We need an unmanned, torpedo-shaped deep-sea vehicle for our ocean research customers. They want to take instruments and trial equipment down to 6,000 m, where the water is 2 °C, and bring them back the same day. Plan on two vehicles a year. Each one has to carry a 25 kg payload of about 10 litres that they can change on deck. It should cruise for at least ten hours at 3 knots and manage 4 knots against a current. When it is stopped it still has to move sideways or up and down with about 40 N, turn on the spot, and pitch its nose 15 degrees up or down. If the power or the computer fails at any depth, it must come up by itself.

It travels in a rack 3.3 m long, 0.85 m wide and 0.95 m high, with everything that sticks out, and may weigh 450 kg dry. The ship picks it up out of the water on one crane hook with a 2-tonne shackle. It may lie in the sun on deck for days, and the crew must be able to spot it in the waves. Their charging gear is 110 V, so keep to that on board; all drives together will want 3.6 kW. They repair it themselves between cruises.

Try to keep everything we make or have made below €60,000 a vehicle, apart from bought instruments, batteries and drives. There is no budget for expensive tooling at two a year. We have a general prototype workshop for machining, welding, assembly and resin casting, with the usual outside suppliers for sheet metal, castings, forgings, composites, plastics, printing, gears, coatings and circuit boards.

The designer's answer:

**What 6,000 m and 4 knots ask for**

The sea presses with 600 bar. Anything hollow must resist that; anything solid or flooded only shrinks a little. The vehicle must also weigh what it displaces, so each kilogram of structure needs foam to float it.

For drag I take a coefficient of 0.15 on 0.42 m² of frontal area. At 4 knots that is 137 N, or 282 W of towing power. With a propeller efficiency of 0.6 the shaft needs 470 W, about 15 N m at 310 rpm. At 3 knots the motor draws some 250 W.

**Flooded hull or pressure hull**

A titanium cylinder 300 mm across and 1 m long needs an 18 mm wall to stay at 500 MPa (60 × 150 / 18). It weighs about 70 kg without ends and displaces 73 kg. It lifts nothing, so foam must float all its contents.

I flood the hull instead. Cells, boards and windings are cast solid in silicone or resin and work at sea pressure. Capacitors are ceramic, because a thin can with gas in it would be crushed. Apart from bought instruments and the small glass capsules of two magnetic switches, the one hollow vessel is the oil reservoir, a Ti-6Al-4V sphere of 230 mm with a 7.5 mm wall. Its inner face sees 491 MPa (1.5 × 60 × 115³ / (115³ − 107.5³)).

**Frame, foam and skin**

Seven bulkheads and a stern flange of 5 mm grade 2 titanium sheet divide the hull. Five equal bays of 280 mm hold trays with a grid of holes. Spine, keel and two 60 × 8 mm beams join the bays. The sheet is laser-cut and bent, which needs no tooling; a cast or forged frame would need patterns or dies for two sets a year.

The lift comes from syntactic foam of 0.54 kg/L. About 124 kg of lift takes 253 L (124 / (1.03 − 0.54)). The foam is routed in slices, tied into blocks and screwed to two bearers or, at the ends, to a bulkhead, so the skin carries none of it. Two lower blocks are left out forward to offset the heavy stern.

The skin is four ABS panels, 3.5 mm thick, vacuum-formed and painted yellow. A laminate would be stiffer, but a flooded skin bears no depth pressure, and hand lay-up costs more. ABS shrinks 0.66% against titanium at depth. Each panel is therefore fixed at one station and slides in slots elsewhere, under shoulder screws that never clamp it.

**Pushing at cruise**

A fast motor inside the hull would need a gearbox, which at this power wants oil and a shaft seal. I use a ring motor of 30 N m at 450 rpm in the propeller hub, wet and without gears. That is twice the torque needed at 4 knots.

Eight printed nylon blades are screwed on singly, so the crew can change one. The hub runs on two phenolic rings lubricated by the sea. Their diametral play is 1.2 mm on the bench and about 0.35 mm at depth. The hub can thus shift 0.6 mm off centre in a motor gap of 1.5 mm a side. A duct on four struts guards the blades; with 18 mm at the tips it adds little thrust.

**Steering without moving cables**

Swivelling the whole propeller would flex its power lead at every stroke. Four fins behind a fixed propeller avoid that: a rudder pair on one stock and two separate elevators. Set against each other, the elevators also counter the propeller's torque.

In a 3 m/s wash one fin of 0.028 m² makes 116 N at a lift coefficient of 0.9. Two fins, with the force 30 mm behind the stock, ask 7 N m. Each actuator is rated for 12 N m at the fins and turns a spindle whose nut works a 32 mm lever. That is 375 N on the nut. Thread and collar friction bring the spindle torque to about 1.3 N m; the gear motor gives 1.5. The thread locks itself, so no brake is needed.

**Moving at standstill**

Fins do nothing without flow. Four tunnel thrusters of 150 mm through half a metre of hull would take 35 L of foam, or 17 kg of lift. I put a centrifugal pump in each tip instead. Its outlet ring turns through 360 degrees.

Six 11.5 mm holes pass 3.9 L/s at 6.3 m/s, which pushes with 25 N (1.03 × 3.9 × 6.3). A NEMA 17 stepper turns the ring through a 7:1 spur pair, rated at 2.3 N m. The running pump asks an estimated 1.3 N m.

For pitch, a gear pump shifts 2.5 L of heavy fluid between two flexible tanks 1.68 m apart. For depth, oil moves between the sphere and a bladder. By estimate the vehicle gains 3.1 kg of lift on the way down, and the bladder can take away 4.9 kg.

**Power and the way home**

Four blocks of 26 V and 50 Ah in series give 5.2 kWh on the 110 V bus. A 750 W converter feeds 24 V for fins, trim and controls. Most power leads run to port and most data leads to starboard, through the bulkheads' hatches and, toward the tips, through rubber grommets. Every motor stands on the hull, so no cable crosses a joint.

An emergency unit with its own battery releases a steel plate of 7.4 kg, which weighs 6.4 kg in water. It acts on a command, a lost heartbeat, lost power or an expired timer. The magnet holds without current, so if that battery fails the plate stays on: a second release, such as a corroding link, must be added.

**Making two a year within the money**

The cost aim decides the processes. Fins, struts, duct, pump wheels and cages are printed in PA12, because moulds could never be paid back. Nozzle rings, hub and bearing rings are turned from plastic bar or tube. Drives, sensors, oil and trim pumps, plugs and screws are bought.

**Building and opening it**

The frame is bolted up first with trays, tanks and crown fittings. The motor, steering gear and stern pump are built on the bench and bolted on as one unit. Batteries and electronics go down beside the spine, then come harness, bearers, bow pump, rails, struts, foam, skins, duct and fins. For service a skin panel and a foam block come off, and a unit lifts out over its tray's low side.

The payload sits in the aft half of the fourth tray. Eight ballast plates hang right below it and weigh 14.8 kg in water. That matches 25 kg in 10 L, so the plates come off as payload goes in.

**Check against the brief**

- Rack: met. 2.96 m long, 0.74 m wide over the screw heads, 0.84 m high from drop weight to antenna.
- Dry mass 450 kg: calculated at 367 kg, with 400 kg allowed for; to be weighed.
- 6,000 m: to be tested in a pressure tank, the oil sphere and the magnetic switches first.
- Payload: the tray has room for about 10 L and the plates balance 25 kg, but one box of 10 L doesn't pass the 162 mm between spine and foam (190 − 28). Whether two boxes will do is to be asked. A change takes off both aft skin panels and a foam block; to be tried on deck.
- Ten hours at 3 knots: 250 W plus 150 W for the controls gives 13 hours, from which the cells' loss at 2 °C must still come off; to be tested.
- Down and back in a day: at 3 knots and 15 degrees it sinks at 0.4 m/s, so 6,000 m takes 4.2 hours each way; to be tested.
- 4 knots: 15 N m needed, 30 available; drag to be tested.
- 40 N at standstill: 50 N calculated from both tips, or 46 N with the stern pump throttled so that the hull does not turn; to be tested.
- Turning on the spot: the two jets, opposed, make 66 N m (25 × 2.65); to be tested.
- 15 degrees of pitch: the fluid gives 32 N m against an estimated 107 N m of righting moment, so 16 degrees. Above 119 N m (32 / tan 15°) it needs a denser fluid; to be tested.
- Coming up alone: with the bladder empty near the surface, about 2.5 kg of lift remains (1 − 4.9 + 6.4). Water 0.7% lighter takes it all (2.5 / 367), so the ballast must suit the site; to be tested.
- Crane hook: the 18 mm titanium bail passes the shackle's jaw of some 21 mm. Flooded, 6.2 kN makes an estimated 100 MPa in its bend, twice that in a snatch; to be proof-loaded. Grade 2 yields at 275 MPa, and a solid round bar folds only at 1.7 times the load that first makes it yield: 4.7 times the load at rest (1.7 × 275 / 100), where lifting gear asks at least 4. A slanting pull and the welds are still to be worked out.
- 110 V and 3.6 kW: met, 33 A at 110 V, and an estimated 61 A with every drive at its peak, on a bus fused at 80 A. A full charge takes 118 V (28 × 4.2); the buyer must say if the charging gear reaches it.
- Sun and visibility: the slots allow 0.2% growth, some 25 K of warming, and must be lengthened if the skin gets hotter. Yellow paint, flasher and radio antenna are fitted, but on 1 kg of lift only the fittings on its back clear the water; the mast may have to grow. To be tested at sea.
- Repair on board: blades, skins and units come off with hand tools; to be tried.
- €60,000: not costed; foam, titanium and prints must be quoted before release. Bent sheet, formed skins and printed parts serve it.

Weak spots remain. Without help from the fins, the propeller heels the hull by 8 degrees at 4 knots and 34 at the motor's peak torque. A full payload lowers the righting moment to about 75 N m, which makes that 12 and 53 degrees, so the driver needs a torque limit, yet to be set. Reserve lift is only about 1 kg, so each vehicle must be ballasted in a tank. Renewing the front bearing ring means taking off the tail, and the oil sphere comes out only with the port bearer drawn. The duct has no rating for a knock against the ship's side; that load has to be worked out.

design.py (build123d, millimetres) builds the pieces and their assembly, and ends with product, the parts list, where each made piece names the folder of its shop programs. Its other words: bodies: what moves as one, the first standing still; joins: how the copies of a body hold; joints: a tree, each at 0 in the pose drawn; loops: pins that close a linkage; couples: gears, screws, belts and cables; cables: drawn only; order: each copy with the way it comes from, and how far; show: about six seconds of the product at work; stands: false if it is held, hung or bolted down; mounted: what a wall, door or bench holds; yearly: how many are made in a year; spec: the ratings, loads, sizes and flows of such a product; drives: what moves each axis; tools: tool points with their payload; balances: it walks, flies, swims or balances. Part 1 of 4:

FILE: design.py
"""PreToS: a free-flooding, pressure-tolerant deep-sea vehicle. x runs aft from the nose tip, port is -y."""

import functools
import math
from bisect import bisect
from collections import namedtuple

from build123d import *


# ---------------------------------------------------------------- sizes

# Hull: a bow cone, shoulder, crown and shoulder arcs, a stern cone and a flare into the propeller hub
AXIS_Z = 372
MID_X, HULL_R = 1420, 365
CROWN_R, CROWN_ANGLE, SHOULDER_R = 3420, 6, 1980
BOW_ANGLE, STERN_ANGLE, FLARE_R, FLARE_ANGLE = 21.5, 23, 300, 10
NOSE_X, BOW_X, GIRTH_X, HULL_END = 160, 220, 1470, 2526
NOSE_TIP_R, NOSE_WALL, NOSE_SCREW_X = 8, 4, (90, 140)
SKIN, SEAM, RUNNING_GAP = 3.5, 1, 2
SHELL_SCREW_X = (245, 405, 570, 750, 940, 1160, 1445, 1495, 1715, 1930, 2140, 2330)
SHELL_SCREW_Z = 11
EDGE_SCREWS = {"fore": (230, 35), "aft": (2497, 9)}  # at the shells' free ends: station, angle from the seam
# At 600 bar and 2 C a shell shrinks against the frame, in the sun it grows: it is fixed at one station and slides in slots at the others
FIXED_X, SHRINK, GROWTH, SLOT_W, RIM_GAP = {"fore": 940, "aft": 1715}, 0.0066, 0.002, 6, 4.5
SLOT_TILT = {"fore": -12, "aft": 12}  # a panel's slots are cut square to the chord of its seam
# Its screws are tightened with their shoulders on the frame, and their heads only keep the shell from lifting
SCREW_SHOULDER_D, SCREW_THREAD_L, SCREW_HEAD, HEAD_PLAY = 5, 5, (9.5, 2.2), 0.4
SCREW_SHOULDERS = {"Shell screw": 4.5, "Edge screw": 5, "Bracket screw": 15}
LUG_R, LUG_ANGLE, EAR_X, EAR_T, EAR_ANGLE = 80, 9, (2487, 2509), 10, 26  # behind the edge screws
INSERT_D, INSERT_L, INSERT_PITCH, INSERT_PILOT_D = 6.5, 8, 0.75, 5.9  # a self-tapping M4 insert in each lug and ear
VENT_D, VENTS, DRAINS = 20, ((560, 20), (860, 8)), ((560, 45), (560, -45))  # station, angle from the crown
FLOOD_SLOT, FLOOD_X, FLOOD_ANGLE = (46, 24), 1425, 54.5  # seen from the side
KEY_PLATE, KEY_PLATE_AT = (28, 12, 2), (308, 7)
REED, REED_SCREW, MAIN_SWITCH_AT = (42, 12, 8), 15, (-46, 326)

# Frame of titanium sheet
PLATE, WEB, THIN = 5, 3, 2
BEND_R = {t: 2.5 * t for t in (THIN, WEB, PLATE)}  # the least inside radius of grade 2, ASTM B265
BAY, END_BAY = 280, 345
BAY_X = [MID_X + k * BAY for k in range(-2, 3)]
BULKHEAD_X = [BAY_X[0] - BAY / 2 - END_BAY, *(x - BAY / 2 for x in BAY_X[:3])]
FLANGE_X = 2 * MID_X - BULKHEAD_X[0]
BAY_CLEAR, END_CLEAR = BAY - PLATE, END_BAY - PLATE
HATCH_W, HATCH_Z, HATCH_R = 380, (-115, 136), 60
RIM, HATCH_FRAME, SPOKES = 18, (430, 330), {0: 60, 90: 100, 42: 24, -42: 24}  # angle: width
CABLE_WINDOW, CABLE_WINDOW_D, BOW_BORE, SHOULDER_BORE, SHOULDER_HUB = (78, 112), 48, 100, 80, 396
TAB_W, TAB_L, TAB_SCREW, NOTCH_W, RELIEF = 16, 31, 31, 40, 4
TAB_PLAY = 3  # the bow bulkhead places the rails; at the others a slot takes up the frame's length, at worst 2.8 over its fourteen bends
RAIL_H, RAIL_X = 32, (235, 2342)
RAIL_LINE = dict(top=HULL_R - 0.4, shoulder=SHOULDER_R - 5, bow=21.65)
SPINE_Y, SPINE_Z, SPINE_EDGE = -30, (142, 205), 28
SPINE_BOLTS, SPINE_PITCH, SPINE_HOLE_D, PLUG_HOLE_D = ((9, 157), (9, 183)), 28, 34, 16
BEAM_T, BEAM_H, BEAM_Z, BEAM_HOLE_D, BEAM_PLAY = 8, 60, 173, 26, 0.5
BEARER, BEARER_Y = (20, 6), 225
LIFT_TOP, LIFT_TOP_W, LIFT_SIDE, LIFT_BOLT = 335, 200, 294, (9, 274)
DECK_D, DECK_W, DECK_BOLT = 172, 92, (38, 268)
TRIM_PLATE, TRIM_OFF, TRIM_PLATES = (230, 44, 10), 6, 4
BALLAST, BALLAST_PLATES, BALLAST_BAR, BALLAST_ROD_L, BALLAST_NOTCH = (180, 184, 10), 8, (80, 20, 10), 105, 80
GUSSET_Y, GUSSET_Z, GUSSET_EDGE, GUSSET_BOLTS = 8, (82, 130), 50, ((34, 94), (34, 118))
TRAY_Z, TRAY_W, TRAY_SIDE, TRAY_TAB_W, TRAY_BOLT = -128, 338, 25, 80, (100, -148)
GRID, GRID_Y = 40, (60, 100, 140)
TRAY_STOP_X, TRAY_STOP_W = 120.5, 50

# Buoyancy foam
FOAM_T, FOAM_MID_T, FOAM_LAND, FOAM_GAP, FOAM_PLAY = 91, 70, 10, 0.5, 0.8
HOLD, HOLD_R, END_HOLD_D, SPINE_ROOM, TALL_ROOM, WELL_W = (380, 326), 50, 312, (96, 430), (96, 600), 190
FOAM_FEET = {"Shoulder": (1,), "Well": (1, 2), "Mid": (1, 3)}  # the slices of a block that are screwed to the bearers
FOAM_TOE, FOAM_TOE_R, FOAM_SEAT_Z, FOAM_SEAT_D, FOAM_HOLE_D, STAGGER = 30, 11, 56, 20, 9, 8  # the holes leave room for the foam to shrink
FOAM_SPOT_D, FOAM_LIP = 32, 3  # a spot face lets each seat's drill start square, and leaves a blunt lip outside it
Tie = namedtuple("Tie", "at seat length")  # two threaded rods draw a block's slices together: their place, counterbore and length
TIES = {"End": Tie((160, 90), 0, 205), "Shoulder": Tie((150, 195), 11, 205), "Well": Tie((265, 130), 11, 245), "Mid": Tie((265, 130), 22, 245)}
TIE_HOLE_D, TIE_SEAT_D, TIE_THREAD, TIE_OUT = 7, 18, 32, 10

# Fittings on back, belly and port bow
MODEM_X, MODEM_D, MODEM_TOP = MID_X - BAY - SPINE_PITCH / 2, 124, 440
COLLAR_D, COLLAR_Z, COLLAR_T, COLLAR_PCD, MODEM_HOLE_D = 180, 300, 10, 144, 186
GUARD_R, GUARD_Z, WIRE_D, GUARD_SHEET = 85, 452, 7, 3
GUARD_FORE, GUARD_AFT, GUARD_LEG = 235, 146, (76, 89)
GUARD_PEG, PEG_W = 205, 5
BAIL_D, BAIL_SPAN, BAIL_TOP, BAIL_FOOT, BAIL_R, BAIL_ANGLE = 18, 176, 450, 205, 32, 55
BEACON_X, BEACON_D, BEACON_Z, BEACON_DOME = MID_X + BAY - SPINE_PITCH, 64, (414, 422, 450), 38
MAST_X, MAST_D, MAST_Z, MAST_NECK, MAST_ROD = MID_X + BAY + 2 * SPINE_PITCH, 88, (352, 413, 436, 466), 16, 10
BEACON_GROOVES, MAST_BLEND = ((4, 2.5, 0), (1.5, 1, 12)), 40  # a groove: wide, deep, below the cap
ANTENNA_D, ANTENNA_L, MAST_TIP = 20, 190, 13.5
CHARGE_Z, CHARGE_SCREW = (313, 333, 358), 14
WEIGHT, WEIGHT_R = (200, 190, 25), 15
LOG_D, LOG_END, LOG_HOLE_D, RELEASE_D = 150, 338, 190, 76
PROBE_X, PROBE_D, PROBE_END, PROBE_HOLE_D = BEACON_X, 70, 345, 100
LOGGER_X, LOGGER_D, LOGGER_L, LOGGER_Z, LOGGER_OFF = 305, 22, 218, -28, 30
BRACKETS = ((20, 46), (182, 60))  # place along the logger, length
BRACKET_Z, BRACKET_SCREW = (-22, -2), 15

# Ring motor and propeller
ROTOR_X, HUB_R, PROP_R, BLADES = 2570, 128, 200, 8  # the blades end well inside the duct, which guards them
BLADE_CHORD, BLADE_PITCH, BLADE_THICK, FOOT_T, BLADE_SCREW = 70, 530, (12, 5), 7, (22, 12)
HUB_L, HUB_BORE, RING_FLANGE, RING_SPIGOT, RING_PCD, END_PLAY = 71, 212, 5, 14, 227, 0.5
CARRIER_BORE, CARRIER_D, CARRIER_COLLAR, CARRIER_SPIGOT, CARRIER_PCD, TAIL_PCD = 120, 168, 188, 126, 146, 138
WATER_PLAY, GROOVE_W, GROOVE_DEPTH, HEAD_BELOW = 1.2, 5, 1.5, 0.8  # rings and hub close by 0.85 at 600 bar and 2 C
STATOR_BORE, STATOR_D, STATOR_L, STATOR_LEAD, AIR_GAP = 156, 192, 40, (12, 8), 1.5
STATOR_KEY, KEYWAYS, STATOR_TURN, LEAD_SLOT_W = (32, 8, 7), (4, 3.3), 45, 14  # DIN 6885, its depths in carrier and stator
CARRIER_X = FLANGE_X + PLATE / 2
THRUST_X = ROTOR_X - HUB_L / 2 - RING_FLANGE - END_PLAY
TAIL_X = 2 * ROTOR_X - THRUST_X

# Duct on four swept struts
DUCT_X, DUCT_L, DUCT_R, THROAT_R, DUCT_EXIT = 2527, 135, 255, 218, (228, 243)
STRUT_T, STRUT_ROOT, STRUT_APEX, STRUT_END_R = 16, (2358, 2440), (2452, 274), 250
STRUT_SEAT_R, LAP_R, DUCT_SCREW_R, DUCT_SCREW_X = 240, 234, 248, (2552, 2580, 2608)
TANG_X, TANG_R, STRUT_BOLT_X = (2365, 2450), 86, (2385, 2425)

# Tail and fins
STOCK_X, TAIL_BAND, TIP_X, TAIL_END = 2735, 2830, 2905, 2965
TAIL_R = {STOCK_X: 119, TAIL_BAND: 98, 2868: 83, TIP_X: 63, 2935: 41, 2960: 13}
FAIRING_WALL, FAIRING_SCREW = 3, 19
FIN_LEAD, FIN_CHORD, FIN_THICK, FIN_SPAN, FIN_GAP, FIN_BOSS = 50, 220, 24, 250, 3, 22
FIN_SCREW_Z, FIN_RANGE = (140, 185), 25
FIN_ROOT = 84  # no corner comes nearer the axis, so that rudder and elevator clear each other, both hard over

# Steering gear
TAIL_PLATE, TAIL_PLATE_D, END_PLATE_D = 12, 244, 200
FIN_RING_D, FIN_RING_L, FIN_RING_FLAT, WINDOW, WINDOW_R = 212, 62, 100, 108, 12
STOCK_D, STOCK_END, STOCK_START, STOCK_FLAT, FLAT_START, BUSH_D = 14, 200, 12, 5.5, 125, 16
STOCK_PLAY, THREAD_PLAY, GUIDE_HOLE_D = 0.15, 0.4, 6.5  # acetal shrinks 0.55% at depth: the bushes close by 0.09, the nut's thread by 0.3
SPINDLE_AT, GUIDE_AT, ARM, SPINDLE_D, SPINDLE_PITCH = (20, 34), (44, 34), 32, 12, 1.75
SPINDLE_BODY_D, SPINDLE_JOURNALS, SPINDLE_PLAY, THREAD_RELIEF, RELIEF_D = 16, (10, 6), 0.15, 3, 9.2
NUT_L, NUT_Y, NUT_H, NUT_STOP, PIN_D, NUT_PIN_L = 28, (11, 51), 20, 16, 6, 36
LEVER_T, LEVER_HUB, LEVER_SLOT, LEVER_TIP, LEVER_BLEND, LEVER_PIN_D, LEVER_PLAY = 8, 26, (30, 37), 7, 6.5, 4, 0.8
MAGNET_D, MAGNET_L = 20, 10
ACTUATOR_D, ACTUATOR_L, ACTUATOR_SCREW, ACTUATOR_PILOT, OUTPUT_D, OUTPUT_L, SET_SCREW_AT = 32, 100, 13, 12, 6, 21, 18
STUD_R, SPACER_BORE, SLEEVE_D, FREE_HOLE_D = 80, 7, 10, 24
SENSOR_Z, SENSOR_X, SENSOR_SIZE, SENSOR_SCREW, SENSOR_SOCKET = 47, -20, (12, 20, 21), 5, (8, 5)
STEPPER_ROOM, STEPPER_POCKET, STEPPER_LEAD = 46, 18, (-15, -50.5)  # the stern stepper reaches through the end plate into the fin ring
RING_X = STOCK_X - FIN_RING_L / 2
END_PLATE_X = RING_X + FIN_RING_L
LEVER_Z = (SPINDLE_AT[1] - NUT_H / 2 - LEVER_PLAY - LEVER_T, SPINDLE_AT[1] + NUT_H / 2 + LEVER_PLAY)

# Jets, along z from the hull's side of the nozzle ring toward the tip
JET_FLANGE, JET_FLANGE_D, JET_FLATS = (-29, -21), 180, 156
JOURNAL_D, INTAKE_D, SHOULDER_D, VOLUTE_D, WHEEL_PLAY = 76, 62, 88, 84, 0.3
OUTLET_D, OUTLET_X, OUTLET_Z, OUTLET_TURN = 11.5, (9, 22.5, 36), (12.5, 26.5), 38
MODULE, WHEEL_TEETH, PINION_TEETH, BACKLASH, GEAR_Z, WHEEL_HUB, WHEEL_TOP = 1, 119, 17, 0.12, (-13, -2), 102, 3
NOZZLE_PCD, PLUG_Z, LID_Z, LID_SCREW_Z, TIP_SPIGOT = 94, 35, 60, 64, 106
SUCTION_T, SUCTION_D, EYE_D, SUCTION_PCD = 3, 82, 44, 69
IMPELLER_D, IMPELLER_Z, VANES = 60, (7, 33), 6
JET_MOTOR_D, JET_MOTOR_L, JET_MOTOR_Z, JET_MOTOR_PCD, JET_SHAFT_D, JET_SHAFT_Z = 40, 64, (-16, -12), 26, 8, (6, 25)
STEPPER_W, STEPPER_L, STEPPER_HOLES, STEPPER_PILOT, STEPPER_SHAFT, STEPPER_SHAFT_L = 42, 55, 31, 22, 5, 20  # NEMA 17
STEPPER_FACE = JET_FLANGE[0] + 4
GEAR_CENTRES = MODULE * (WHEEL_TEETH + PINION_TEETH) / 2 + 0.2  # with room for the wheel's play on its journal
PINION_HUB, PINION_HUB_L, STEPPER_FLAT = 14, 7, 2
NOZZLE_POSE = (0, -70)

# Batteries, boards and tanks
CELL, CELLS, CAST_WALL, BLOCK_H, BLOCK_AT = (15, 150, 206), 7, 6, 230, (62, 82)
TERMINAL_AT, BUNDLE_AT = (26, -46), (0, -12)
LID_SIZE, LID_ROD_Y, CONTACT_AT, CONTACT_SCREW = (250, 326), 140, (70, 136), 36
LID_WINDOW, LID_WINDOW_Y = (88, 80), 58
CONTACT_BOARD, CONTACT_CAST, CONTACT_ROWS = (58, 36), (88, 46, 20), (-12, 12)  # a mated JST XH plug stands 9.8 over its board
CONTROL_BOARD, CONTROL_CAST, CONTROL_ROWS = (140, 88), (184, 104, 20), (-37, 37)
BOARD_T, BOARD_Z = 1.6, 5
CAST_SLEEVE, SLEEVE_GRIP = {4: (7, 4.2), 5: (8, 5.3)}, 0.25  # outside and bore, by the screw
CAGE_D, CAGE_WALL, CAGE_L, CAGE_LUG, CAGE_LUG_T, NIPPLE = 160, 3, 278, 90, 6, (10, 10)
# Buoyancy engine: the sea grows denser than the vehicle shrinks, which adds 3.1 kg of lift at 6000 m; the oil of the bladder takes away 4.9 kg
BLADDER, BLADDER_R, BLADDER_AT, BLADDER_NIPPLE = (214, 98, 245), 12, (0, 110), (-34, 200)
BLADDER_FEET = ((120, 100), (120, 140), (-120, 100), (-120, 140))
RESERVOIR_D, RESERVOIR_Z, RESERVOIR_PORT = 230, 120, 45  # with a wall of 7.5 it holds 5.2 L, and 600 bar outside give 490 MPa in Ti-6Al-4V

# Wet-mate sockets: each service has a post of its own size, and sockets of one size on a unit differ by their second key
POSTS = {"plus": 20, "minus": 18, "110 V": 16, "24 V": 14, "signal": 12}
SOCKET_H, SOCKET_PITCH, BASE_SOCKET_Y, BASE_H = 10, 38, 45, 24
SLEEVE_SEAT, SOCKET_KEY, KEY_CODES = (3, 3), (2, 1.2, 4), range(55, 330, 25)  # the locking sleeve's thread: over the post, high; a key: wide, proud, long
PLUG_WALL, PLUG_H, PLUG_GRIP, BOOT_D, BOOT_Z, BOOT_L = 3, 24, 0.03, 12, 16, 24  # a right-angle plug, whose bore is 3% under size

# Units on the trays: bay, place on the tray, size, the tray's holes that take its screws, rows of sockets from port to starboard
Unit = namedtuple("Unit", "bay at size feet sockets")
UNITS = {
    "Power switch": Unit(1, (0, -104), (220, 108, 62), ((-80, -140), (80, -60)), (
        ("taps 1", "110 V thruster", "coil", "110 V jets", "24 V drives", "110 V pump"),
        ("taps 3", "taps 4", "stop switch", "enable", "110 V charger", "monitor"),
        ("plus", "taps 2", "minus", "110 V converter", "main switch", "24 V converter"))),
    "Converter": Unit(1, (60, 40), (104, 76, 96), ((40, 60), (80, 60)), (("110 V", "24 V drives"), ("", "24 V control"))),
    "Navigation unit": Unit(1, (-80, 100), (104, 104, 130), ((-120, 60), (-40, 140)), (("computer",),)),
    "Depth sensor": Unit(1, (80, 100), (100, 36, 110), ((40, 100), (120, 100)), (("computer",),)),
    "Emergency unit": Unit(1, (60, 140), (140, 36, 94), ((0, 140), (120, 140)), (("beacon", "heartbeat", "computer", "release"),)),
    "Oil reservoir": Unit(2, (0, -60), (180, 90, 40), ((-80, -60), (80, -60)), ()),
    "Backup battery": Unit(3, (-76, -43), (88, 104, 154), ((-80, -60), (-40, -60)), (("enable", "24 V control"), ("24 V converter", "24 V computer"))),
    "Buoyancy pump": Unit(3, (-100, -130), (64, 64, 150), ((-120, -140), (-80, -140)), (("110 V", "computer"), ("hose reservoir", "hose bladder"))),
    "Computer": Unit(3, (-80, 94), (104, 136, 92), ((-120, 60), (-40, 140)), (
        ("monitor", "log", "modem"), ("payload", "24 V", "pump"), ("antenna", "navigation", "control"), ("probe", "emergency", "depth"))),
    "Trim valve": Unit(4, (100, 56), (56, 56, 52), ((80, 60), (120, 60)), (("hose tank", "hose pump"), ("coil", ""))),
    "Trim pump": Unit(4, (100, 120), (64, 64, 110), ((80, 100), (120, 140)), (("hose tank", ""), ("24 V", "hose valve"))),
    "Motor driver": Unit(4, (-120, -94), (32, 136, 84), ((-120, -140), (-120, -60)), (("24 V in",), ("24 V on",), ("24 V motor 1",), ("24 V motor 2",))),
    "Jet driver": Unit(4, (0, -94), (32, 136, 84), ((0, -140), (0, -60)), (("110 V in",), ("bus",), ("110 V stern",), ("110 V bow",))),
    "Thruster driver": Unit(4, (80, -100), (96, 104, 90), ((40, -140), (120, -60)), (("110 V in", "bus on"), ("110 V motor", "bus in"))),
}
DRIVERS, CONTROL_AT, UNIT_BASE = 3, (-40, 100), 12

# Metric threads: pitch, clearance hole, cap head's diameter, hexagon socket, nut across flats and its height, washer
PITCH = {3: 0.5, 4: 0.7, 5: 0.8, 6: 1, 8: 1.25, 12: 1.75}
CLEAR = {3: 3.4, 4: 4.5, 5: 5.5, 6: 6.6, 8: 9}
HEAD = {3: 5.5, 4: 7, 5: 8.5, 6: 10, 8: 13}
KEY = {3: 2.5, 4: 3, 5: 4, 6: 5, 8: 6}
NUT = {5: (8, 4.7, 6.2), 6: (10, 5.2, 7)}
WASHER = {4: (4.3, 9, 0.8), 5: (5.3, 10, 1), 6: (6.4, 12, 1.6)}
WIDE_WASHER = (5.3, 15, 2)  # DIN 7349, M5: thick enough to bridge the wide holes in the foam
SUNK = 2.24  # a countersunk head's diameter over its thread's, ISO 10642
X, Y, Z = Vector(1, 0, 0), Vector(0, 1, 0), Vector(0, 0, 1)
FROM_FLOOR = (Align.CENTER, Align.CENTER, Align.MIN)

# ---------------------------------------------------------------- features that many pieces share


def sin(degrees):
    return math.sin(math.radians(degrees))


def cos(degrees):
    return math.cos(math.radians(degrees))


def polar(r, degrees, z=0):
    return Vector(r * cos(degrees), r * sin(degrees), z)


def circle_of(d, count, first=0, z=0):
    return [polar(d / 2, first + k * 360 / count, z) for k in range(count)]


def quartered(points, quarters=range(4)):
    """The points, turned about the origin by quarter turns."""
    return [Vector(p).rotate(Axis.Z, 90 * k) for k in quarters for p in points]


def mirrored(points):
    """The points in all four quadrants."""
    return [(i * x, j * y) for x, y in points for i in (-1, 1) for j in (-1, 1)]


def spot(at, z_dir, x_dir=None):
    return Location(Plane(at, x_dir, z_dir) if x_dir else Plane(at, z_dir=z_dir))


# A drilled hole: its mouth, its way, size and depth, the length of its thread, its countersink's diameter
Bore = namedtuple("Bore", "at along d depth thread sink", defaults=(0, 0))


def tapped(at, along, d, thread):
    return Bore(Vector(at), along, d, thread + 3 * PITCH[d], thread)


def tapped_through(at, along, d, wall):
    return Bore(Vector(at), along, d, wall + 1, wall + 1)


def countersunk(at, along, d, depth):
    return Bore(Vector(at), along, CLEAR[d], depth, 0, SUNK * d)


@functools.cache
def cutter(d, depth, thread, sink):
    core = d - PITCH[d] if 0 < thread < depth else d
    mouth = [(sink / 2, 2), (sink / 2, 0), (d / 2, (d - sink) / 2)] if sink else [(d / 2, 2)]
    step = [(d / 2, -thread), (core / 2, -thread)] if core < d else []
    with BuildPart() as tool:
        revolve(outline([(0, 2), *mouth, *step, (core / 2, -depth), (0, -depth - 0.3 * core)], Plane.XZ))
    return tool.part


def drill(bores):
    add([cutter(*b[2:]).moved(spot(b.at, -b.along)) for b in bores], mode=Mode.SUBTRACT)


def outline(points, plane=Plane.XY):
    """A closed sketch through the points; a third number rounds that corner."""
    with BuildSketch(plane) as sketch:
        with BuildLine():
            Polyline(*(p[:2] for p in points), close=True)
        make_face()
        for x, y, r in (p for p in points if len(p) == 3):
            fillet(sketch.vertices().sort_by_distance((x, y, 0))[0], r)
    return sketch.sketch


def turn(points, lead=0.5, mode=Mode.ADD):
    """Revolves corners (r, z) about z; a third entry rounds a corner, or as C breaks it by the lead-in chamfer."""
    corners = []
    for before, p, after in zip([points[-1], *points], points, [*points[1:], points[0]]):
        at = Vector(p[:2])
        corners += [tuple(at + (Vector(q[:2]) - at).normalized() * lead)[:2] for q in (before, after)] if p[-1] == C else [p]
    revolve(outline(corners, Plane.XZ), mode=mode)


C = "chamfer"


def disc(d, z0, z1, at=(0, 0), mode=Mode.ADD):
    with Locations((*at, z0)):
        Cylinder(d / 2, z1 - z0, align=FROM_FLOOR, mode=mode)


def slab(xs, ys, zs, mode=Mode.ADD):
    with Locations([tuple(sum(v) / 2 for v in (xs, ys, zs))]):
        Box(*(abs(b - a) for a, b in (xs, ys, zs)), mode=mode)


def holes(d, points):
    with Locations(*points):
        Circle(d / 2, mode=Mode.SUBTRACT)


def flange(at, out, fold, width, straight, t, angle=90):
    """Bends a flange off the sheet's edge: at lies on the inner face where the bend starts."""
    r, way = BEND_R[t], Vector(cos(angle), sin(angle)) * straight
    inner, outer = (Vector(q * sin(angle), r - q * cos(angle)) for q in (r, r + t))
    with BuildSketch(Plane(at, out, out.cross(fold))) as section:
        with BuildLine():
            RadiusArc((0, 0), inner, -r)
            Polyline(inner, inner + way, outer + way, outer)
            RadiusArc((0, -t), outer, -r - t)
            Line((0, -t), (0, 0))
        make_face()
    extrude(section.sketch, width / 2, both=True)


def spur(teeth):
    """An involute spur gear's outline, 20 degrees, with a tooth on +x."""
    pitch = MODULE * teeth / 2
    base, root, tip = pitch * cos(20), pitch - 1.25 * MODULE, pitch + MODULE
    involute = lambda r: math.degrees(math.sqrt(max((r / base) ** 2 - 1, 0)) - math.acos(min(base / r, 1)))
    half = lambda r: 90 / teeth - math.degrees(BACKLASH / 2 / pitch) + involute(pitch) - involute(r)
    low = max(base, root)
    with BuildSketch() as sketch:
        with BuildLine():
            for a in (k * 360 / teeth for k in range(teeth)):
                for side in (-1, 1):
                    ThreePointArc(*(polar(r, a + side * half(r)) for r in (low, pitch, tip)))
                    if low > root:
                        Line(polar(root, a + side * half(low)), polar(low, a + side * half(low)))
                RadiusArc(polar(tip, a - half(tip)), polar(tip, a + half(tip)), -tip)
                RadiusArc(polar(root, a + half(low)), polar(root, a + 360 / teeth - half(low)), -root)
        make_face()
    return sketch.sketch


def foil(chord, thick, lead, plane, angle=0):
    """A symmetric four-digit NACA section with a blunt trailing edge; lead of its chord lies before the origin."""
    half = lambda u: 5 * thick * (0.2969 * u**0.5 - 0.126 * u - 0.3516 * u**2 + 0.2843 * u**3 - 0.1015 * u**4) + 0.5 * u
    steps = [(1 - cos(15 * k)) / 2 for k in range(13)]
    side = [(u * chord - lead, half(u)) for u in steps]
    points = [Vector(p).rotate(Axis.Z, angle) for p in [*side[:0:-1], side[0], *((x, -y) for x, y in side[1:])]]
    with BuildSketch(plane) as sketch:
        with BuildLine():
            Spline(*points)
            Line(points[-1], points[0])
        make_face()
    return sketch.sketch


# ---------------------------------------------------------------- the hull's line


@functools.cache
def knots(inset=0, top=HULL_R, shoulder=SHOULDER_R, bow=BOW_ANGLE):
    """Station, radius and slope at each end of the line's arcs and cones, inset from the skin."""
    line = []
    for way, angle in ((-1, bow), (1, STERN_ANGLE)):
        x, r = CROWN_R * sin(CROWN_ANGLE), top - CROWN_R * (1 - cos(CROWN_ANGLE))
        line.append((MID_X + way * x, r, -way * CROWN_ANGLE))
        x, r = x + shoulder * (sin(angle) - sin(CROWN_ANGLE)), r - shoulder * (cos(CROWN_ANGLE) - cos(angle))
        line.append((MID_X + way * x, r, -way * angle))
        end = -20 if way < 0 else HULL_END - FLARE_R * (sin(angle) - sin(FLARE_ANGLE))
        r -= (abs(end - MID_X) - x) * sin(angle) / cos(angle)
        line.append((end, r, -way * angle))
    r -= FLARE_R * (cos(FLARE_ANGLE) - cos(STERN_ANGLE))
    line += [(HULL_END + s * cos(FLARE_ANGLE), r - s * sin(FLARE_ANGLE), -FLARE_ANGLE) for s in (0, 50)]
    return [(x + inset * sin(a), r - inset * cos(a), a) for x, r, a in sorted(line)]


def skin(x, inset=0, **line):
    """Radius and slope at a station."""
    points = knots(inset, **line)
    k = bisect([p[0] for p in points], x)
    (x0, r0, a0), (x1, _, a1) = points[k - 1], points[k]
    if a0 == a1:
        return r0 + (x - x0) * sin(a0) / cos(a0), a0
    arc = (x1 - x0) / (sin(a0) - sin(a1))
    a = math.degrees(math.asin(sin(a0) - (x - x0) / arc))
    return r0 + arc * (cos(a) - cos(a0)), a


def radius(x, inset=0, **line):
    return skin(x, inset, **line)[0]


def meridian(x0, x1, inset, **line):
    stations = [x0, *(p[0] for p in knots(inset, **line) if x0 + 1 < p[0] < x1 - 1), x1]
    for a, b in zip(stations, stations[1:]):
        points = [(x, radius(x, inset, **line)) for x in (a, (a + b) / 2, b)]
        if skin(a + 0.5, inset, **line)[1] == skin(b - 0.5, inset, **line)[1]:
            Line(points[0], points[2])
        else:
            ThreePointArc(*points)


def strip(x0, x1, outer, inner=None, bore=0, **line):
    """The half section from x0 to x1, between two insets or from one inset down to a bore's radius."""
    with BuildSketch() as sketch:
        with BuildLine():
            meridian(x0, x1, outer, **line)
            if inner is None:
                Line((x0, bore), (x1, bore))
            else:
                meridian(x0, x1, inner, **line)
            for x in (x0, x1):
                Line((x, radius(x, outer, **line)), (x, bore if inner is None else radius(x, inner, **line)))
        make_face()
    return sketch.sketch


def on_skin(x, roll):
    """The point of the skin at a station, roll degrees from the crown toward -y, and its outward normal."""
    r, a = skin(x)
    out = Vector(0, -sin(roll), cos(roll))
    return X * x + out * r, out * cos(a) - X * sin(a)


def seam_point(x, side, z):
    """The point of the skin beside the side seam, and its outward normal."""
    return on_skin(x, -side * math.degrees(math.acos(z / radius(x))))


def levelled(point, normal):
    """A screw beside the seam stands square to the rail."""
    return point, Vector(normal.X, normal.Y).normalized()


def on_rail(point, normal):
    """Where the line through a point of the +y side meets the rail's outer face."""
    for _ in range(4):
        point = point - normal * ((point.Y - radius(point.X, SKIN, **RAIL_LINE)) * normal.Y)
    return point


# ---------------------------------------------------------------- shells, drawn crown up, and foam

FORE, AFT = (BOW_X + RUNNING_GAP, GIRTH_X - SEAM), (GIRTH_X + SEAM, HULL_END)
LOGGER_WAY, LOGGER_OUT = Vector(cos(BOW_ANGLE), -sin(BOW_ANGLE), 0), Vector(-sin(BOW_ANGLE), -cos(BOW_ANGLE), 0)
LOGGER_AT = Vector(LOGGER_X + LOGGER_OFF * sin(BOW_ANGLE), -radius(LOGGER_X + LOGGER_OFF * sin(BOW_ANGLE)), LOGGER_Z) + LOGGER_OUT * LOGGER_OFF
BRACKET_SCREWS = [LOGGER_AT + LOGGER_WAY * (s + k * BRACKET_SCREW) - LOGGER_OUT * LOGGER_OFF + Z * (-SHELL_SCREW_Z - LOGGER_Z) for s, _ in BRACKETS
    for k in (-1, 1)]


def upturned(v):
    return Vector(v.X, -v.Y, -v.Z)


def through_skin(d, points):
    return [Bore(p, -n, d, SKIN + 2) for p, n in points]


def ports(d, places):
    return through_skin(d, [on_skin(*place) for place in places])


def seam_bores(end):
    x0, x1 = FORE if end == "fore" else AFT
    points = [levelled(*seam_point(x, side, SHELL_SCREW_Z)) for x in SHELL_SCREW_X if x0 < x < x1 for side in (-1, 1)]
    return through_skin(SCREW_SHOULDER_D + 0.1, points)


def edge_bores(end):
    x, angle = EDGE_SCREWS[end]
    return ports(SLOT_W, [(x, side * (90 - angle)) for side in (-1, 1)])


def insert_bores(point, normal):
    """Behind a point of the skin: the insert's face lies so deep that the edge screw's head stands clear of the shell."""
    face = SCREW_SHOULDERS["Edge screw"] - HEAD_PLAY
    return [Bore(point, -normal, INSERT_D + 0.3, face - 0.5), Bore(point, -normal, INSERT_PILOT_D, face + INSERT_L + 2)]


def is_fixed(bore):
    return round(bore.at.X) in FIXED_X.values()


PEG_HOLE = Bore(Vector(MODEM_X - GUARD_PEG, 0, radius(MODEM_X - GUARD_PEG) + 1), -Z, PEG_W + 2, SKIN + 3)
SIDE_SCREWS = {
    "fore upper": seam_bores("fore"),
    "fore lower": seam_bores("fore") + through_skin(SLOT_W, [(upturned(p), upturned(LOGGER_OUT)) for p in BRACKET_SCREWS]),
    "aft upper": seam_bores("aft") + edge_bores("aft"),
    "aft lower": seam_bores("aft") + edge_bores("aft"),
}
SHELL_BORES = {panel: list(filter(is_fixed, screws)) for panel, screws in SIDE_SCREWS.items()}
SHELL_BORES["fore upper"] += ports(VENT_D, [(x, -roll) for x, roll in VENTS]) + [PEG_HOLE]
SHELL_BORES["fore lower"] += ports(VENT_D, DRAINS)
NOTCH_END = EDGE_SCREWS["fore"][0] + SLOT_W
STRUT_SLOT = (STRUT_ROOT[0] - 8, HULL_END + 20, STRUT_T + 2)


def openings(panel):
    """The plan of what is routed out of a shell panel."""
    with BuildSketch() as plan:
        with Locations((MID_X, 0)):
            if "upper" in panel:
                SlotOverall(BAIL_SPAN + 10, BAIL_D + 4)
            else:
                RectangleRounded(WEIGHT[0] + 6, WEIGHT[1] + 6, WEIGHT_R + 3)
        rounds = {"fore upper": [(MODEM_X, MODEM_HOLE_D)], "fore lower": [(MODEM_X, LOG_HOLE_D)],
            "aft upper": [(BEACON_X, BEACON_D + 2), (MAST_X, MAST_D + 2)], "aft lower": [(PROBE_X, PROBE_HOLE_D)]}
        for x, d in rounds[panel]:
            with Locations((x, 0)):
                Circle(d / 2)
    return plan.sketch


Slot = namedtuple("Slot", "plane length width depth")


def side_slots(panel, side):
    """What is routed out of one side of a panel: a slot for each screw that slides, and the flood opening. Each plane lies in mid-wall."""
    end, slots = panel.split()[0], []
    along, out = (v.rotate(Axis.Z, -side * SLOT_TILT[end]) for v in (X, Y * side))
    for b in SIDE_SCREWS[panel]:
        if b.at.Y * side > 0 and not is_fixed(b):
            away = b.at.X - FIXED_X[end]
            middle = b.at + b.along * SKIN / 2 + along * away * (SHRINK - GROWTH) / 2
            slots.append(Slot(Plane(middle, along, out), SLOT_W + math.ceil(abs(away) * (SHRINK + GROWTH)), SLOT_W, 4.5))
    if panel == "fore lower" and side < 0:
        point, normal = on_skin(FLOOD_X, FLOOD_ANGLE)
        slots.append(Slot(Plane(point - normal * SKIN / 2, Z, out), *FLOOD_SLOT, 22))
    return sorted(slots, key=lambda slot: slot.plane.origin.X)


def shell(panel):
    with BuildPart() as piece:
        revolve(strip(*(FORE if "fore" in panel else AFT), 0, SKIN), Axis.X, 180)
        split(bisect_by=Plane.XY.offset(SEAM / 2))
        extrude(openings(panel), HULL_R + 5, dir=Z, mode=Mode.SUBTRACT)
        for side in (-1, 1):
            for slot in side_slots(panel, side):
                with BuildSketch(slot.plane):
                    SlotOverall(slot.length, slot.width)
                extrude(amount=slot.depth, both=True, mode=Mode.SUBTRACT)
            if "fore" in panel:
                with Locations(Rot(side * (90 - EDGE_SCREWS["fore"][1]), 0, 0)):
                    slab((BOW_X, NOTCH_END), (-SLOT_W / 2, SLOT_W / 2), (0, HULL_R), Mode.SUBTRACT)
        if "aft" in panel:
            along, half = STRUT_SLOT[:2], STRUT_SLOT[2] / 2
            slab(along, (-HULL_R, HULL_R), (0, half), Mode.SUBTRACT)
            slab(along, (-half, half), (0, HULL_R), Mode.SUBTRACT)
        drill(SHELL_BORES[panel])
    return piece.part


def make_fore_upper_shell():
    return shell("fore upper")


def make_fore_lower_shell():
    return shell("fore lower")


def make_aft_upper_shell():
    return shell("aft upper")


def make_aft_lower_shell():
    return shell("aft lower")


def make_key_plate():
    """Marks the spot on the starboard bow where a magnet works the stop switch, which lies 16 behind it."""
    with BuildPart() as piece:
        with BuildSketch():
            RectangleRounded(*KEY_PLATE[:2], 3)
        extrude(amount=KEY_PLATE[2])
    return piece.part


FOAM_FORE, FOAM_AFT = ([x + way * (PLATE / 2 + FOAM_GAP) for x in (*BULKHEAD_X, MID_X + BAY / 2)] for way in (-1, 1))
# Each block is a stack of slices: their kinds, and the stations of their faces in the fore body
FOAMS = {
    "End": ("AB", [BULKHEAD_X[1] - PLATE / 2 - k * FOAM_T for k in (2, 1, 0)]),
    "Shoulder": ("ABC", [FOAM_AFT[1], FOAM_AFT[1] + FOAM_T, FOAM_FORE[2] - FOAM_T, FOAM_FORE[2]]),
    "Well": ("ABCD", [FOAM_AFT[2], *(MODEM_X + k * WELL_W / 2 for k in (-1, 0, 1)), FOAM_FORE[3]]),
    "Mid": ("ABBBC", [FOAM_AFT[3], *(MID_X + k * FOAM_MID_T / 2 for k in (-3, -1, 1, 3)), FOAM_FORE[4]]),
}
FOAM_GAPS = {("Well", "B"): WELL_W, ("Well", "C"): WELL_W, ("Mid", "B"): SPINE_ROOM[0]}  # these are quarters, with a gap between them
BOLT_RELIEF = (92, 134)
Slice = namedtuple("Slice", "thick small large seats feet bores")


def foot_stations(bay):
    faces = FOAMS[bay][1]
    return [(faces[k] + faces[k + 1]) / 2 for k in FOAM_FEET[bay]]


def foam_sizes(bay, kind):
    """A slice's thickness, its radii at both faces, the seats of its ties and screws, and its bores: for both, and for air on its way to a vent."""
    kinds, faces = FOAMS[bay]
    x0, x1 = faces[kinds.index(kind):][:2]
    small, large = (round(radius(x, SKIN + FOAM_PLAY), 1) for x in (x0, x1 - FOAM_LAND))
    if bay in ("Well", "Mid"):
        small = large = min(small, round(radius(x1, SKIN + FOAM_PLAY), 1))
    inner = END_HOLD_D / 2 if bay == "End" else SPINE_ROOM[1] / 2
    vents = [Bore(polar(large, 90 + a, x1 - x), polar(-1, 90 + a), VENT_D, large - inner + 2) for x, a in VENTS if x0 < x < x1]
    (x, y), thick = TIES[bay].at, x1 - x0
    sides = (1,) if (bay, kind) in FOAM_GAPS else (1, -1)
    points = [Vector(side * x, y, thick) for side in sides]
    screwed = kinds.index(kind) in FOAM_FEET.get(bay, ())
    feet = [Vector(side * BEARER_Y, FOAM_SEAT_Z, thick / 2 + side * STAGGER) for side in sides if screwed]
    screws = [Bore(Vector(p.X, BEARER[1] / 2, p.Z), Y, FOAM_HOLE_D, FOAM_SEAT_Z) for p in feet]
    if kind != kinds[-1] or bay == "End":
        ties = [Bore(p, -Z, TIE_HOLE_D, thick + 1) for p in points]
    else:
        ties = [tapped(p, -Z, 6, TIE_THREAD) if thick > TIE_THREAD else tapped_through(p, -Z, 6, thick) for p in points]
    return Slice(thick, small, large, points if kind == "A" and TIES[bay].seat else [], feet, ties + screws + vents)


def foam_spot_faces(thick, small, large, feet):
    """The centres of the flats at the mouths of a slice's screw seats."""
    radii = [large - (large - small) * (p.Z - FOAM_LAND) / (thick - FOAM_LAND) for p in feet]
    lip = BEARER_Y + FOAM_SEAT_D / 2 + FOAM_LIP
    return [Vector(p.X, math.floor(math.sqrt(r**2 - lip**2)), p.Z) for p, r in zip(feet, radii)]


def foam_slice(bay, kind):
    """Its feet stand on the bearers, beside the rails; an end slice has none. y is up, and z runs toward the nearer tip."""
    thick, small, large, seats, feet, bores = foam_sizes(bay, kind)
    gap = FOAM_GAPS.get((bay, kind))
    with BuildPart() as piece:
        with BuildSketch():
            Circle(large)
            if bay == "End":
                Circle(END_HOLD_D / 2, mode=Mode.SUBTRACT)
            else:
                RectangleRounded(*HOLD, HOLD_R, mode=Mode.SUBTRACT)
            if (bay, kind) != ("End", "A"):
                RectangleRounded(*(TALL_ROOM if bay in ("Well", "Mid") and not gap else SPINE_ROOM), 15, mode=Mode.SUBTRACT)
            if (bay, kind) == ("End", "B"):  # room for a tray's bolts, or for the grommets
                holes(60, mirrored([BOLT_RELIEF]))
            top = AXIS_Z - WEIGHT[2] - 3 if (bay, kind) == ("Mid", "B") else HULL_R
            toe, ledge, sole = math.floor(small - FOAM_TOE), RAIL_H / 2 + FOAM_GAP, BEARER[1] / 2
            right = [(toe, sole), (toe, ledge, FOAM_TOE_R)] * (bay != "End") + [(HULL_R, ledge), (HULL_R, top)]
            left = [(gap / 2, top), (gap / 2, sole)] if gap else [(-x, *rest) for x, *rest in right[::-1]]
            add(outline(right + left), mode=Mode.INTERSECT)
        extrude(amount=thick, dir=Z)
        if small < large:
            turn([(large, FOAM_LAND), (large + 1, FOAM_LAND), (large + 1, thick), (small, thick)], mode=Mode.SUBTRACT)
        for p in seats:
            disc(TIE_SEAT_D, thick - TIES[bay].seat, thick, (p.X, p.Y), Mode.SUBTRACT)
        for size, floors in ((FOAM_SPOT_D, foam_spot_faces(thick, small, large, feet)), (FOAM_SEAT_D, feet)):
            for p in floors:
                with Locations(spot(p, Y)):
                    Cylinder(size / 2, HULL_R, align=FROM_FLOOR, mode=Mode.SUBTRACT)
        drill(bores)
    return piece.part


def make_end_foam_a():
    return foam_slice("End", "A")


def make_end_foam_b():
    return foam_slice("End", "B")


def make_shoulder_foam_a():
    return foam_slice("Shoulder", "A")


def make_shoulder_foam_b():
    return foam_slice("Shoulder", "B")


def make_shoulder_foam_c():
    return foam_slice("Shoulder", "C")


def make_well_foam_a():
    return foam_slice("Well", "A")


def make_well_foam_b():
    return foam_slice("Well", "B")


def make_well_foam_c():
    return foam_slice("Well", "C")


def make_well_foam_d():
    return foam_slice("Well", "D")


def make_mid_foam_a():
    return foam_slice("Mid", "A")


def make_mid_foam_b():
    return foam_slice("Mid", "B")


def make_mid_foam_c():
    return foam_slice("Mid", "C")


# ---------------------------------------------------------------- frame; a bulkhead's z runs toward mid-body

FRAME_HOLES = mirrored(SPINE_BOLTS) + [(side * TRAY_BOLT[0], TRAY_BOLT[1]) for side in (-1, 1)]
STUDS = circle_of(2 * STUD_R, 4, 45)
CAGE_BOLTS = circle_of(2 * CAGE_LUG, 2, 45)
FLANGE_BOLTS = quartered([(-y, z) for y, z in GUSSET_BOLTS])


def tab(x):
    """A bulkhead's tab lies against the rail: its screw hole, its slope and where its bend starts."""
    r, a = skin(x + TAB_SCREW, SKIN + PLATE + 0.1, **RAIL_LINE)
    bend = BEND_R[PLATE]
    return r, a, r - (bend + PLATE + (TAB_SCREW - PLATE / 2 - bend) * sin(a)) / cos(a)


def tab_bores(x):
    r, a, _ = tab(x)
    return [tapped_through((side * r, 0, TAB_SCREW), Vector(-side * cos(a), 0, sin(a)), 5, PLATE) for side in (-1, 1)]


def bulkhead_bores(k):
    """Tapped: in the bow's tabs for the rails, and over the hatch for the modem's deck."""
    deck = [tapped_through((side * DECK_BOLT[0], DECK_BOLT[1], PLATE / 2), -Z, 5, PLATE) for side in (-1, 1) if k > 1]
    return deck if k else tab_bores(BULKHEAD_X[k])


def lightening(r, hatch):
    """The windows between a bulkhead's rim, its spokes and its hub, or the frame round its hatch."""
    with BuildSketch() as windows:
        Circle(r - RIM)
        with BuildSketch(mode=Mode.SUBTRACT) as frame:
            if hatch:
                RectangleRounded(*HATCH_FRAME, HATCH_R + 20)
            else:
                Circle(SHOULDER_HUB / 2)
        for angle, width in SPOKES.items():
            Rectangle(2 * r, width, angle, mode=Mode.SUBTRACT)
        smooth = frame.sketch.vertices()
        fillet(windows.vertices().filter_by(lambda v: min(v.distance_to(s) for s in smooth) > 0.1), 6)
    return windows.sketch


def bulkhead(k):
    x = BULKHEAD_X[k]
    _, slope, root = tab(x)
    rim = math.floor(radius(x - PLATE / 2, SKIN) - RIM_GAP)
    with BuildPart() as piece:
        with BuildSketch():
            Circle(rim)
            with Locations(*((side * (root - RELIEF + 25), 0) for side in (-1, 1))):
                RectangleRounded(50, NOTCH_W, 3, mode=Mode.SUBTRACT)
            Rectangle(2 * root, TAB_W)
            if k == 0:
                holes(BOW_BORE, [(0, 0)])
                holes(CLEAR[6], STUDS + quartered(GUSSET_BOLTS, (0, 2)))
            elif k == 1:
                holes(SHOULDER_BORE, [(0, 0)])
                holes(CABLE_WINDOW_D, mirrored([CABLE_WINDOW]))
                holes(CLEAR[6], FRAME_HOLES + quartered(GUSSET_BOLTS) + mirrored([TIES["End"].at]))
                holes(CLEAR[5], CAGE_BOLTS)
            else:
                with Locations((0, sum(HATCH_Z) / 2)):
                    RectangleRounded(HATCH_W, HATCH_Z[1] - HATCH_Z[0], HATCH_R, mode=Mode.SUBTRACT)
                holes(CLEAR[6], FRAME_HOLES + [(side * LIFT_BOLT[0], LIFT_BOLT[1]) for side in (-1, 1) if k == 3])
            if k:
                add(lightening(rim, hatch=k > 1), mode=Mode.SUBTRACT)
                with Locations(*((side * BEARER_Y, 0) for side in (-1, 1))):
                    Rectangle(*(size + BEAM_PLAY for size in BEARER), mode=Mode.SUBTRACT)
                with Locations(*mirrored([(SPINE_Y - BEAM_T / 2, BEAM_Z)])):
                    Rectangle(BEAM_T + BEAM_PLAY, BEAM_H + BEAM_PLAY, mode=Mode.SUBTRACT)
        extrude(amount=PLATE / 2, both=True)
        for side in (-1, 1):
            flange((side * root, 0, PLATE / 2), X * side, Z, TAB_W, TAB_L, PLATE, 90 - slope)
        for b in tab_bores(x) if k else ():
            with BuildSketch(Plane(b.at, Y.cross(b.along), b.along)):
                SlotCenterToCenter(2 * TAB_PLAY, CLEAR[5])
            extrude(amount=PLATE, mode=Mode.SUBTRACT)
        drill(bulkhead_bores(k))
    return piece.part


def make_bow_bulkhead():
    return bulkhead(0)


def make_shoulder_bulkhead():
    return bulkhead(1)


def make_bay_bulkhead():
    return bulkhead(2)


def make_mid_bulkhead():
    return bulkhead(3)


def make_stern_flange():
    with BuildPart() as piece:
        with BuildSketch():
            Circle(math.floor(radius(CARRIER_X, SKIN) - RIM_GAP))
            holes(CARRIER_SPIGOT + 0.4, [(0, 0)])
            holes(CLEAR[8], circle_of(CARRIER_PCD, 8, 22.5))
            holes(CLEAR[6], FLANGE_BOLTS)
        extrude(amount=PLATE / 2, both=True)
    return piece.part


def flange_bores(clear, t, bolts):
    return [Bore(Vector(way * clear / 2, *b), X * -way, CLEAR[6], t + 0.5) for way in (-1, 1) for b in bolts]


def end_flanges(clear, y, edge, zs, t, bolts):
    """Both ends of an upright web, whose inner face is at y, turn toward +y and are bolted to the bulkheads."""
    for way in (-1, 1):
        flange((way * (clear / 2 - t - BEND_R[t]), y, sum(zs) / 2), X * way, Y, zs[1] - zs[0], edge - y - BEND_R[t], t)
    drill(flange_bores(clear, t, bolts))


def make_spine_web():
    """One bay's length of the spine; upside down it is the keel. One hole of its row passes the antenna's socket."""
    bend = WEB + BEND_R[WEB]
    with BuildPart() as piece:
        with BuildSketch(Plane.XZ.offset(-SPINE_Y)):
            with Locations((0, (sum(SPINE_Z) - bend) / 2)):
                Rectangle(BAY_CLEAR - 2 * bend, SPINE_Z[1] - SPINE_Z[0] - bend)
                with GridLocations(2 * SPINE_PITCH, 0, 4, 1):
                    with Locations((0, -1)):
                        Circle(SPINE_HOLE_D / 2, mode=Mode.SUBTRACT)
            holes(CLEAR[6], [(0, BEAM_Z)])
        extrude(amount=-WEB)
        flange((0, SPINE_Y + WEB, SPINE_Z[1] - bend), Z, Y, BAY_CLEAR - 2 * bend - 2 * RELIEF, SPINE_EDGE - SPINE_Y - bend, WEB)
        end_flanges(BAY_CLEAR, SPINE_Y + WEB, SPINE_EDGE, (SPINE_Z[0], SPINE_Z[1] - bend), WEB, SPINE_BOLTS)
        drill([Bore(Vector(k * SPINE_PITCH, 0, SPINE_Z[1]), -Z, PLUG_HOLE_D if k == 2 else CLEAR[6], WEB + 0.5) for k in range(-3, 4)])
    return piece.part


BEAM_BORES = [Bore(Vector(x - MID_X, SPINE_Y, BEAM_Z), -Y, CLEAR[6], BEAM_T + 1) for x in BAY_X]
TRIM_BORES = [Bore(Vector(k * 3 * SPINE_PITCH, 0, TRIM_PLATE[2]), -Z, CLEAR[6], TRIM_PLATE[2] + 1) for k in (-1, 1)]

CHARGE_BORES = [Bore(Vector(k * CHARGE_SCREW, -BAIL_D / 2, sum(CHARGE_Z[:2]) / 2), Y, 5, 10, 10) for k in (-1, 1)]
SWITCH_BORES = [tapped_through((MAIN_SWITCH_AT[0] + k * REED_SCREW, -BAIL_D / 2, MAIN_SWITCH_AT[1]), -Y, 4, PLATE) for k in (-1, 1)]
BALLAST_X = 2 * MID_X - MODEM_X
BALLAST_RODS = [Vector(BAY_X[3] + k * SPINE_PITCH - BALLAST_X, 0) for k in (1, 3)]
BALLAST_BAR_BORES = [tapped_through((0, BALLAST_BAR[2] / 2, k * SPINE_PITCH), -Y, 6, BALLAST_BAR[2]) for k in (-1, 1)]
BALLAST_BORES = [Bore(p + Z * BALLAST[2], -Z, CLEAR[6], BALLAST[2] + 1) for p in BALLAST_RODS]
BEAM_L = len(BAY_X) * BAY + PLATE
BEARER_HOLES = sorted({way * (MID_X - x) + k * STAGGER for bay in FOAM_FEET for x in foot_stations(bay) for way in (-1, 1) for k in (-1, 1)})
BEARER_BORES = [tapped_through((0, BEARER[1] / 2, z), -Y, 5, BEARER[1]) for z in BEARER_HOLES]


def make_bearer():
    """Runs through six bulkheads; the foam blocks above and below are screwed to it, so that the shells carry none of them."""
    with BuildPart() as piece:
        Box(*BEARER, BEAM_L)
        drill(BEARER_BORES)
    return piece.part


def make_beam():
    """Runs through six bulkheads, beside spine or keel, and carries both ends when the vehicle hangs by its bail."""
    with BuildPart() as piece:
        with BuildSketch(Plane.XZ.offset(-SPINE_Y)):
            with Locations((0, BEAM_Z)):
                Rectangle(BEAM_L, BEAM_H)
                with GridLocations(BAY, 0, len(BAY_X), 1), GridLocations(2 * SPINE_PITCH, 0, 4, 1):
                    Circle(BEAM_HOLE_D / 2, mode=Mode.SUBTRACT)
        extrude(amount=BEAM_T)
        drill(BEAM_BORES)
    return piece.part


def make_trim_plate():
    """Bolted into the keel of any bay, as many as make the vehicle float level."""
    with BuildPart() as piece:
        with BuildSketch():
            with Locations((0, TRIM_OFF)):
                RectangleRounded(*TRIM_PLATE[:2], 4)
        extrude(amount=TRIM_PLATE[2])
        drill(TRIM_BORES)
    return piece.part


def make_ballast_plate():
    """Hangs under the keel, round the probe and right below the payload's place; one comes off for each 1.9 kg that a payload weighs in water."""
    with BuildPart() as piece:
        with BuildSketch():
            RectangleRounded(*BALLAST[:2], 6)
            with Locations((PROBE_X - BALLAST_X - BALLAST[0] / 2, 0)):
                SlotCenterToCenter(BALLAST[0], BALLAST_NOTCH, mode=Mode.SUBTRACT)
        extrude(amount=BALLAST[2])
        drill(BALLAST_BORES)
    return piece.part


def make_ballast_bar():
    """Lies in the keel with the two rods locked in it, so that the plates are changed from below."""
    length, width, thick = BALLAST_BAR
    with BuildPart() as piece:
        Box(width, thick, length)
        drill(BALLAST_BAR_BORES)
    return piece.part


def make_charge_socket():
    """It stands under the bail's slot, where a plug reaches it from outside."""
    with BuildPart() as piece:
        slab((-CHARGE_SCREW - 6, CHARGE_SCREW + 6), (-BAIL_D / 2, BAIL_D / 2), CHARGE_Z[:2])
        disc(POSTS["110 V"], *CHARGE_Z[1:])
        drill(CHARGE_BORES)
    return piece.part


def make_lifting_web():
    """The bail's legs are welded on down to the spine; its tall flanges keep it from folding under a side pull."""
    half, top = BAY_CLEAR / 2 - PLATE - BEND_R[PLATE], LIFT_TOP_W / 2
    side = [(half, SPINE_Z[0]), (half, LIFT_SIDE), (top, LIFT_SIDE, 8), (top, LIFT_TOP, 8)]
    with BuildPart() as piece:
        with BuildSketch(Plane.XZ.offset(BAIL_D / 2)):
            add(outline([*side, *((-x, *rest) for x, *rest in side[::-1])]))
            holes(80, [(0, LIFT_TOP - 75)])
            holes(CLEAR[5], [(b.at.X, b.at.Z) for b in CHARGE_BORES])
            holes(SPINE_HOLE_D, [(k * 2 * SPINE_PITCH, SPINE_Z[0] + 35) for k in (-1, 0, 1)])
        extrude(amount=PLATE)
        end_flanges(BAY_CLEAR, -BAIL_D / 2, SPINE_EDGE + 2, (SPINE_Z[0], LIFT_SIDE - 8), PLATE, (*SPINE_BOLTS, LIFT_BOLT))
        drill(SWITCH_BORES)
    return piece.part


def make_gusset():
    """Ties an end plate to the shoulder bulkhead; at the stern each one carries a strut."""
    z, centre = sum(GUSSET_Z) / 2, FLANGE_X - END_BAY / 2
    with BuildPart() as piece:
        with BuildSketch(Plane.XZ.offset(-GUSSET_Y)):
            with Locations((0, z)):
                Rectangle(END_CLEAR - 2 * (PLATE + BEND_R[PLATE]), GUSSET_Z[1] - GUSSET_Z[0])
            with Locations((-20, z), (80, z)):
                SlotOverall(80, 20, mode=Mode.SUBTRACT)
            holes(CLEAR[6], [(centre - x, z) for x in STRUT_BOLT_X])
        extrude(amount=-PLATE)
        end_flanges(END_CLEAR, GUSSET_Y + PLATE, GUSSET_EDGE, GUSSET_Z, PLATE, GUSSET_BOLTS)
    return piece.part


def make_tray():
    """The floor of a bay, with a grid of holes for any payload; its top face is z = 0. Units lift out over its low sides,
    and a lip at each end stops the battery blocks fore and aft."""
    bend = THIN + BEND_R[THIN]
    length, width, drop = BAY_CLEAR - 2 * bend, TRAY_W - 2 * bend, TRAY_Z - TRAY_BOLT[1]
    with BuildPart() as piece:
        with BuildSketch():
            Rectangle(length, width)
            with Locations(*((way * length / 2, 0) for way in (-1, 1))):
                Rectangle(length - 2 * (TRAY_STOP_X - RELIEF), TRAY_STOP_W + 2 * RELIEF, mode=Mode.SUBTRACT)
            Rectangle(2 * TRAY_STOP_X, TRAY_STOP_W)
            holes(CLEAR[5], [(k * GRID, side * y) for k in range(-3, 4) for y in GRID_Y for side in (-1, 1)])
            with GridLocations(2 * GRID, 0, 3, 1):
                Circle(30, mode=Mode.SUBTRACT)
        extrude(amount=-THIN)
        for way in (-1, 1):
            flange((0, way * width / 2, 0), Y * way, Z, length - 2 * RELIEF, TRAY_SIDE - BEND_R[THIN], THIN)
            flange((way * TRAY_STOP_X, 0, 0), X * way, Z, TRAY_STOP_W, TRAY_SIDE - BEND_R[THIN], THIN)
            for side in (-1, 1):
                flange((way * length / 2, side * TRAY_BOLT[0], -THIN), X * way, -Z, TRAY_TAB_W, drop + 12 - bend, THIN)
                drill([Bore(Vector(way * BAY_CLEAR / 2, side * TRAY_BOLT[0], -drop), X * -way, CLEAR[6], THIN + 0.5)])
    return piece.part


def rail_bore(point, normal):
    return tapped_through(on_rail(point, normal), -normal, 4, PLATE)


def rail_screw(x, way):
    r, a, _ = tab(x)
    normal = Vector(-way * sin(a), cos(a), 0)
    return countersunk(on_rail(Vector(MID_X + way * (x + TAB_SCREW - MID_X), r, 0), normal) - normal * 0.1, -normal, 5, PLATE + 1)


RAIL_SCREWS = [rail_screw(x, 1) for x in BULKHEAD_X] + [rail_screw(x, -1) for x in BULKHEAD_X[:0:-1]]
SEAM_THREADS = [rail_bore(*levelled(*seam_point(x, 1, z * SHELL_SCREW_Z))) for x in SHELL_SCREW_X for z in (-1, 1)]
# Both rails are alike: the logger's threads are used to port, the stop switch's to starboard
BRACKET_THREADS = [rail_bore(upturned(p), upturned(LOGGER_OUT)) for p in BRACKET_SCREWS]
REED_THREADS = [rail_bore(point + upturned(LOGGER_WAY) * k * REED_SCREW, normal) for point, normal in [seam_point(KEY_PLATE_AT[0], 1, 0)] for k in (-1, 1)]
RAIL_BORES = RAIL_SCREWS + SEAM_THREADS + BRACKET_THREADS + REED_THREADS


def make_side_rail():
    """Rolled to the hull's line, behind the side seam."""
    with BuildPart() as piece:
        extrude(strip(RAIL_X[0] - 10, RAIL_X[1] + 10, SKIN, SKIN + PLATE, **RAIL_LINE), RAIL_H / 2, both=True)
        for x, way in zip(RAIL_X, (1, -1)):
            r, a = skin(x, SKIN + PLATE / 2, **RAIL_LINE)
            split(bisect_by=Plane((x, r, 0), z_dir=Vector(cos(a), sin(a), 0) * way))
        drill(RAIL_BORES)
    return piece.part


# ---------------------------------------------------------------- fittings on back, belly and bow


def bail_corners():
    peak = BAIL_TOP + BAIL_R * (1 / cos(BAIL_ANGLE) - 1)
    knee = peak - BAIL_SPAN / 2 * sin(BAIL_ANGLE) / cos(BAIL_ANGLE)
    return [(-BAIL_SPAN / 2, BAIL_FOOT), (-BAIL_SPAN / 2, knee), (0, peak), (BAIL_SPAN / 2, knee), (BAIL_SPAN / 2, BAIL_FOOT)]


def make_bail():
    """Flooded, the vehicle hangs on it with 6.2 kN: 100 MPa in the bend, twice that in a snatch."""
    with BuildPart() as piece:
        with BuildLine(Plane.XZ) as path:
            FilletPolyline(*bail_corners(), radius=BAIL_R)
        with BuildSketch(Plane((-BAIL_SPAN / 2, 0, BAIL_FOOT))):
            Circle(BAIL_D / 2)
        sweep(path=path.line)
    return piece.part


GUARD_SCREWS = circle_of(COLLAR_PCD, 4, 22.5)
GUARD_FOOT_Z = COLLAR_Z + GUARD_SHEET
GUARD_POST_L = GUARD_Z - WIRE_D / 2 - GUARD_FOOT_Z
DECK_Z, DECK_MID = COLLAR_Z - COLLAR_T, BAY_X[1] - MODEM_X
DECK_THREADS = [tapped_through(p + Z * DECK_Z, -Z, 5, PLATE) for p in GUARD_SCREWS]
DECK_BORES = [Bore(Vector(DECK_MID + way * BAY_CLEAR / 2, side * DECK_BOLT[0], DECK_BOLT[1]), X * -way, CLEAR[5], PLATE + 0.5) for way in (-1, 1)
    for side in (-1, 1)]
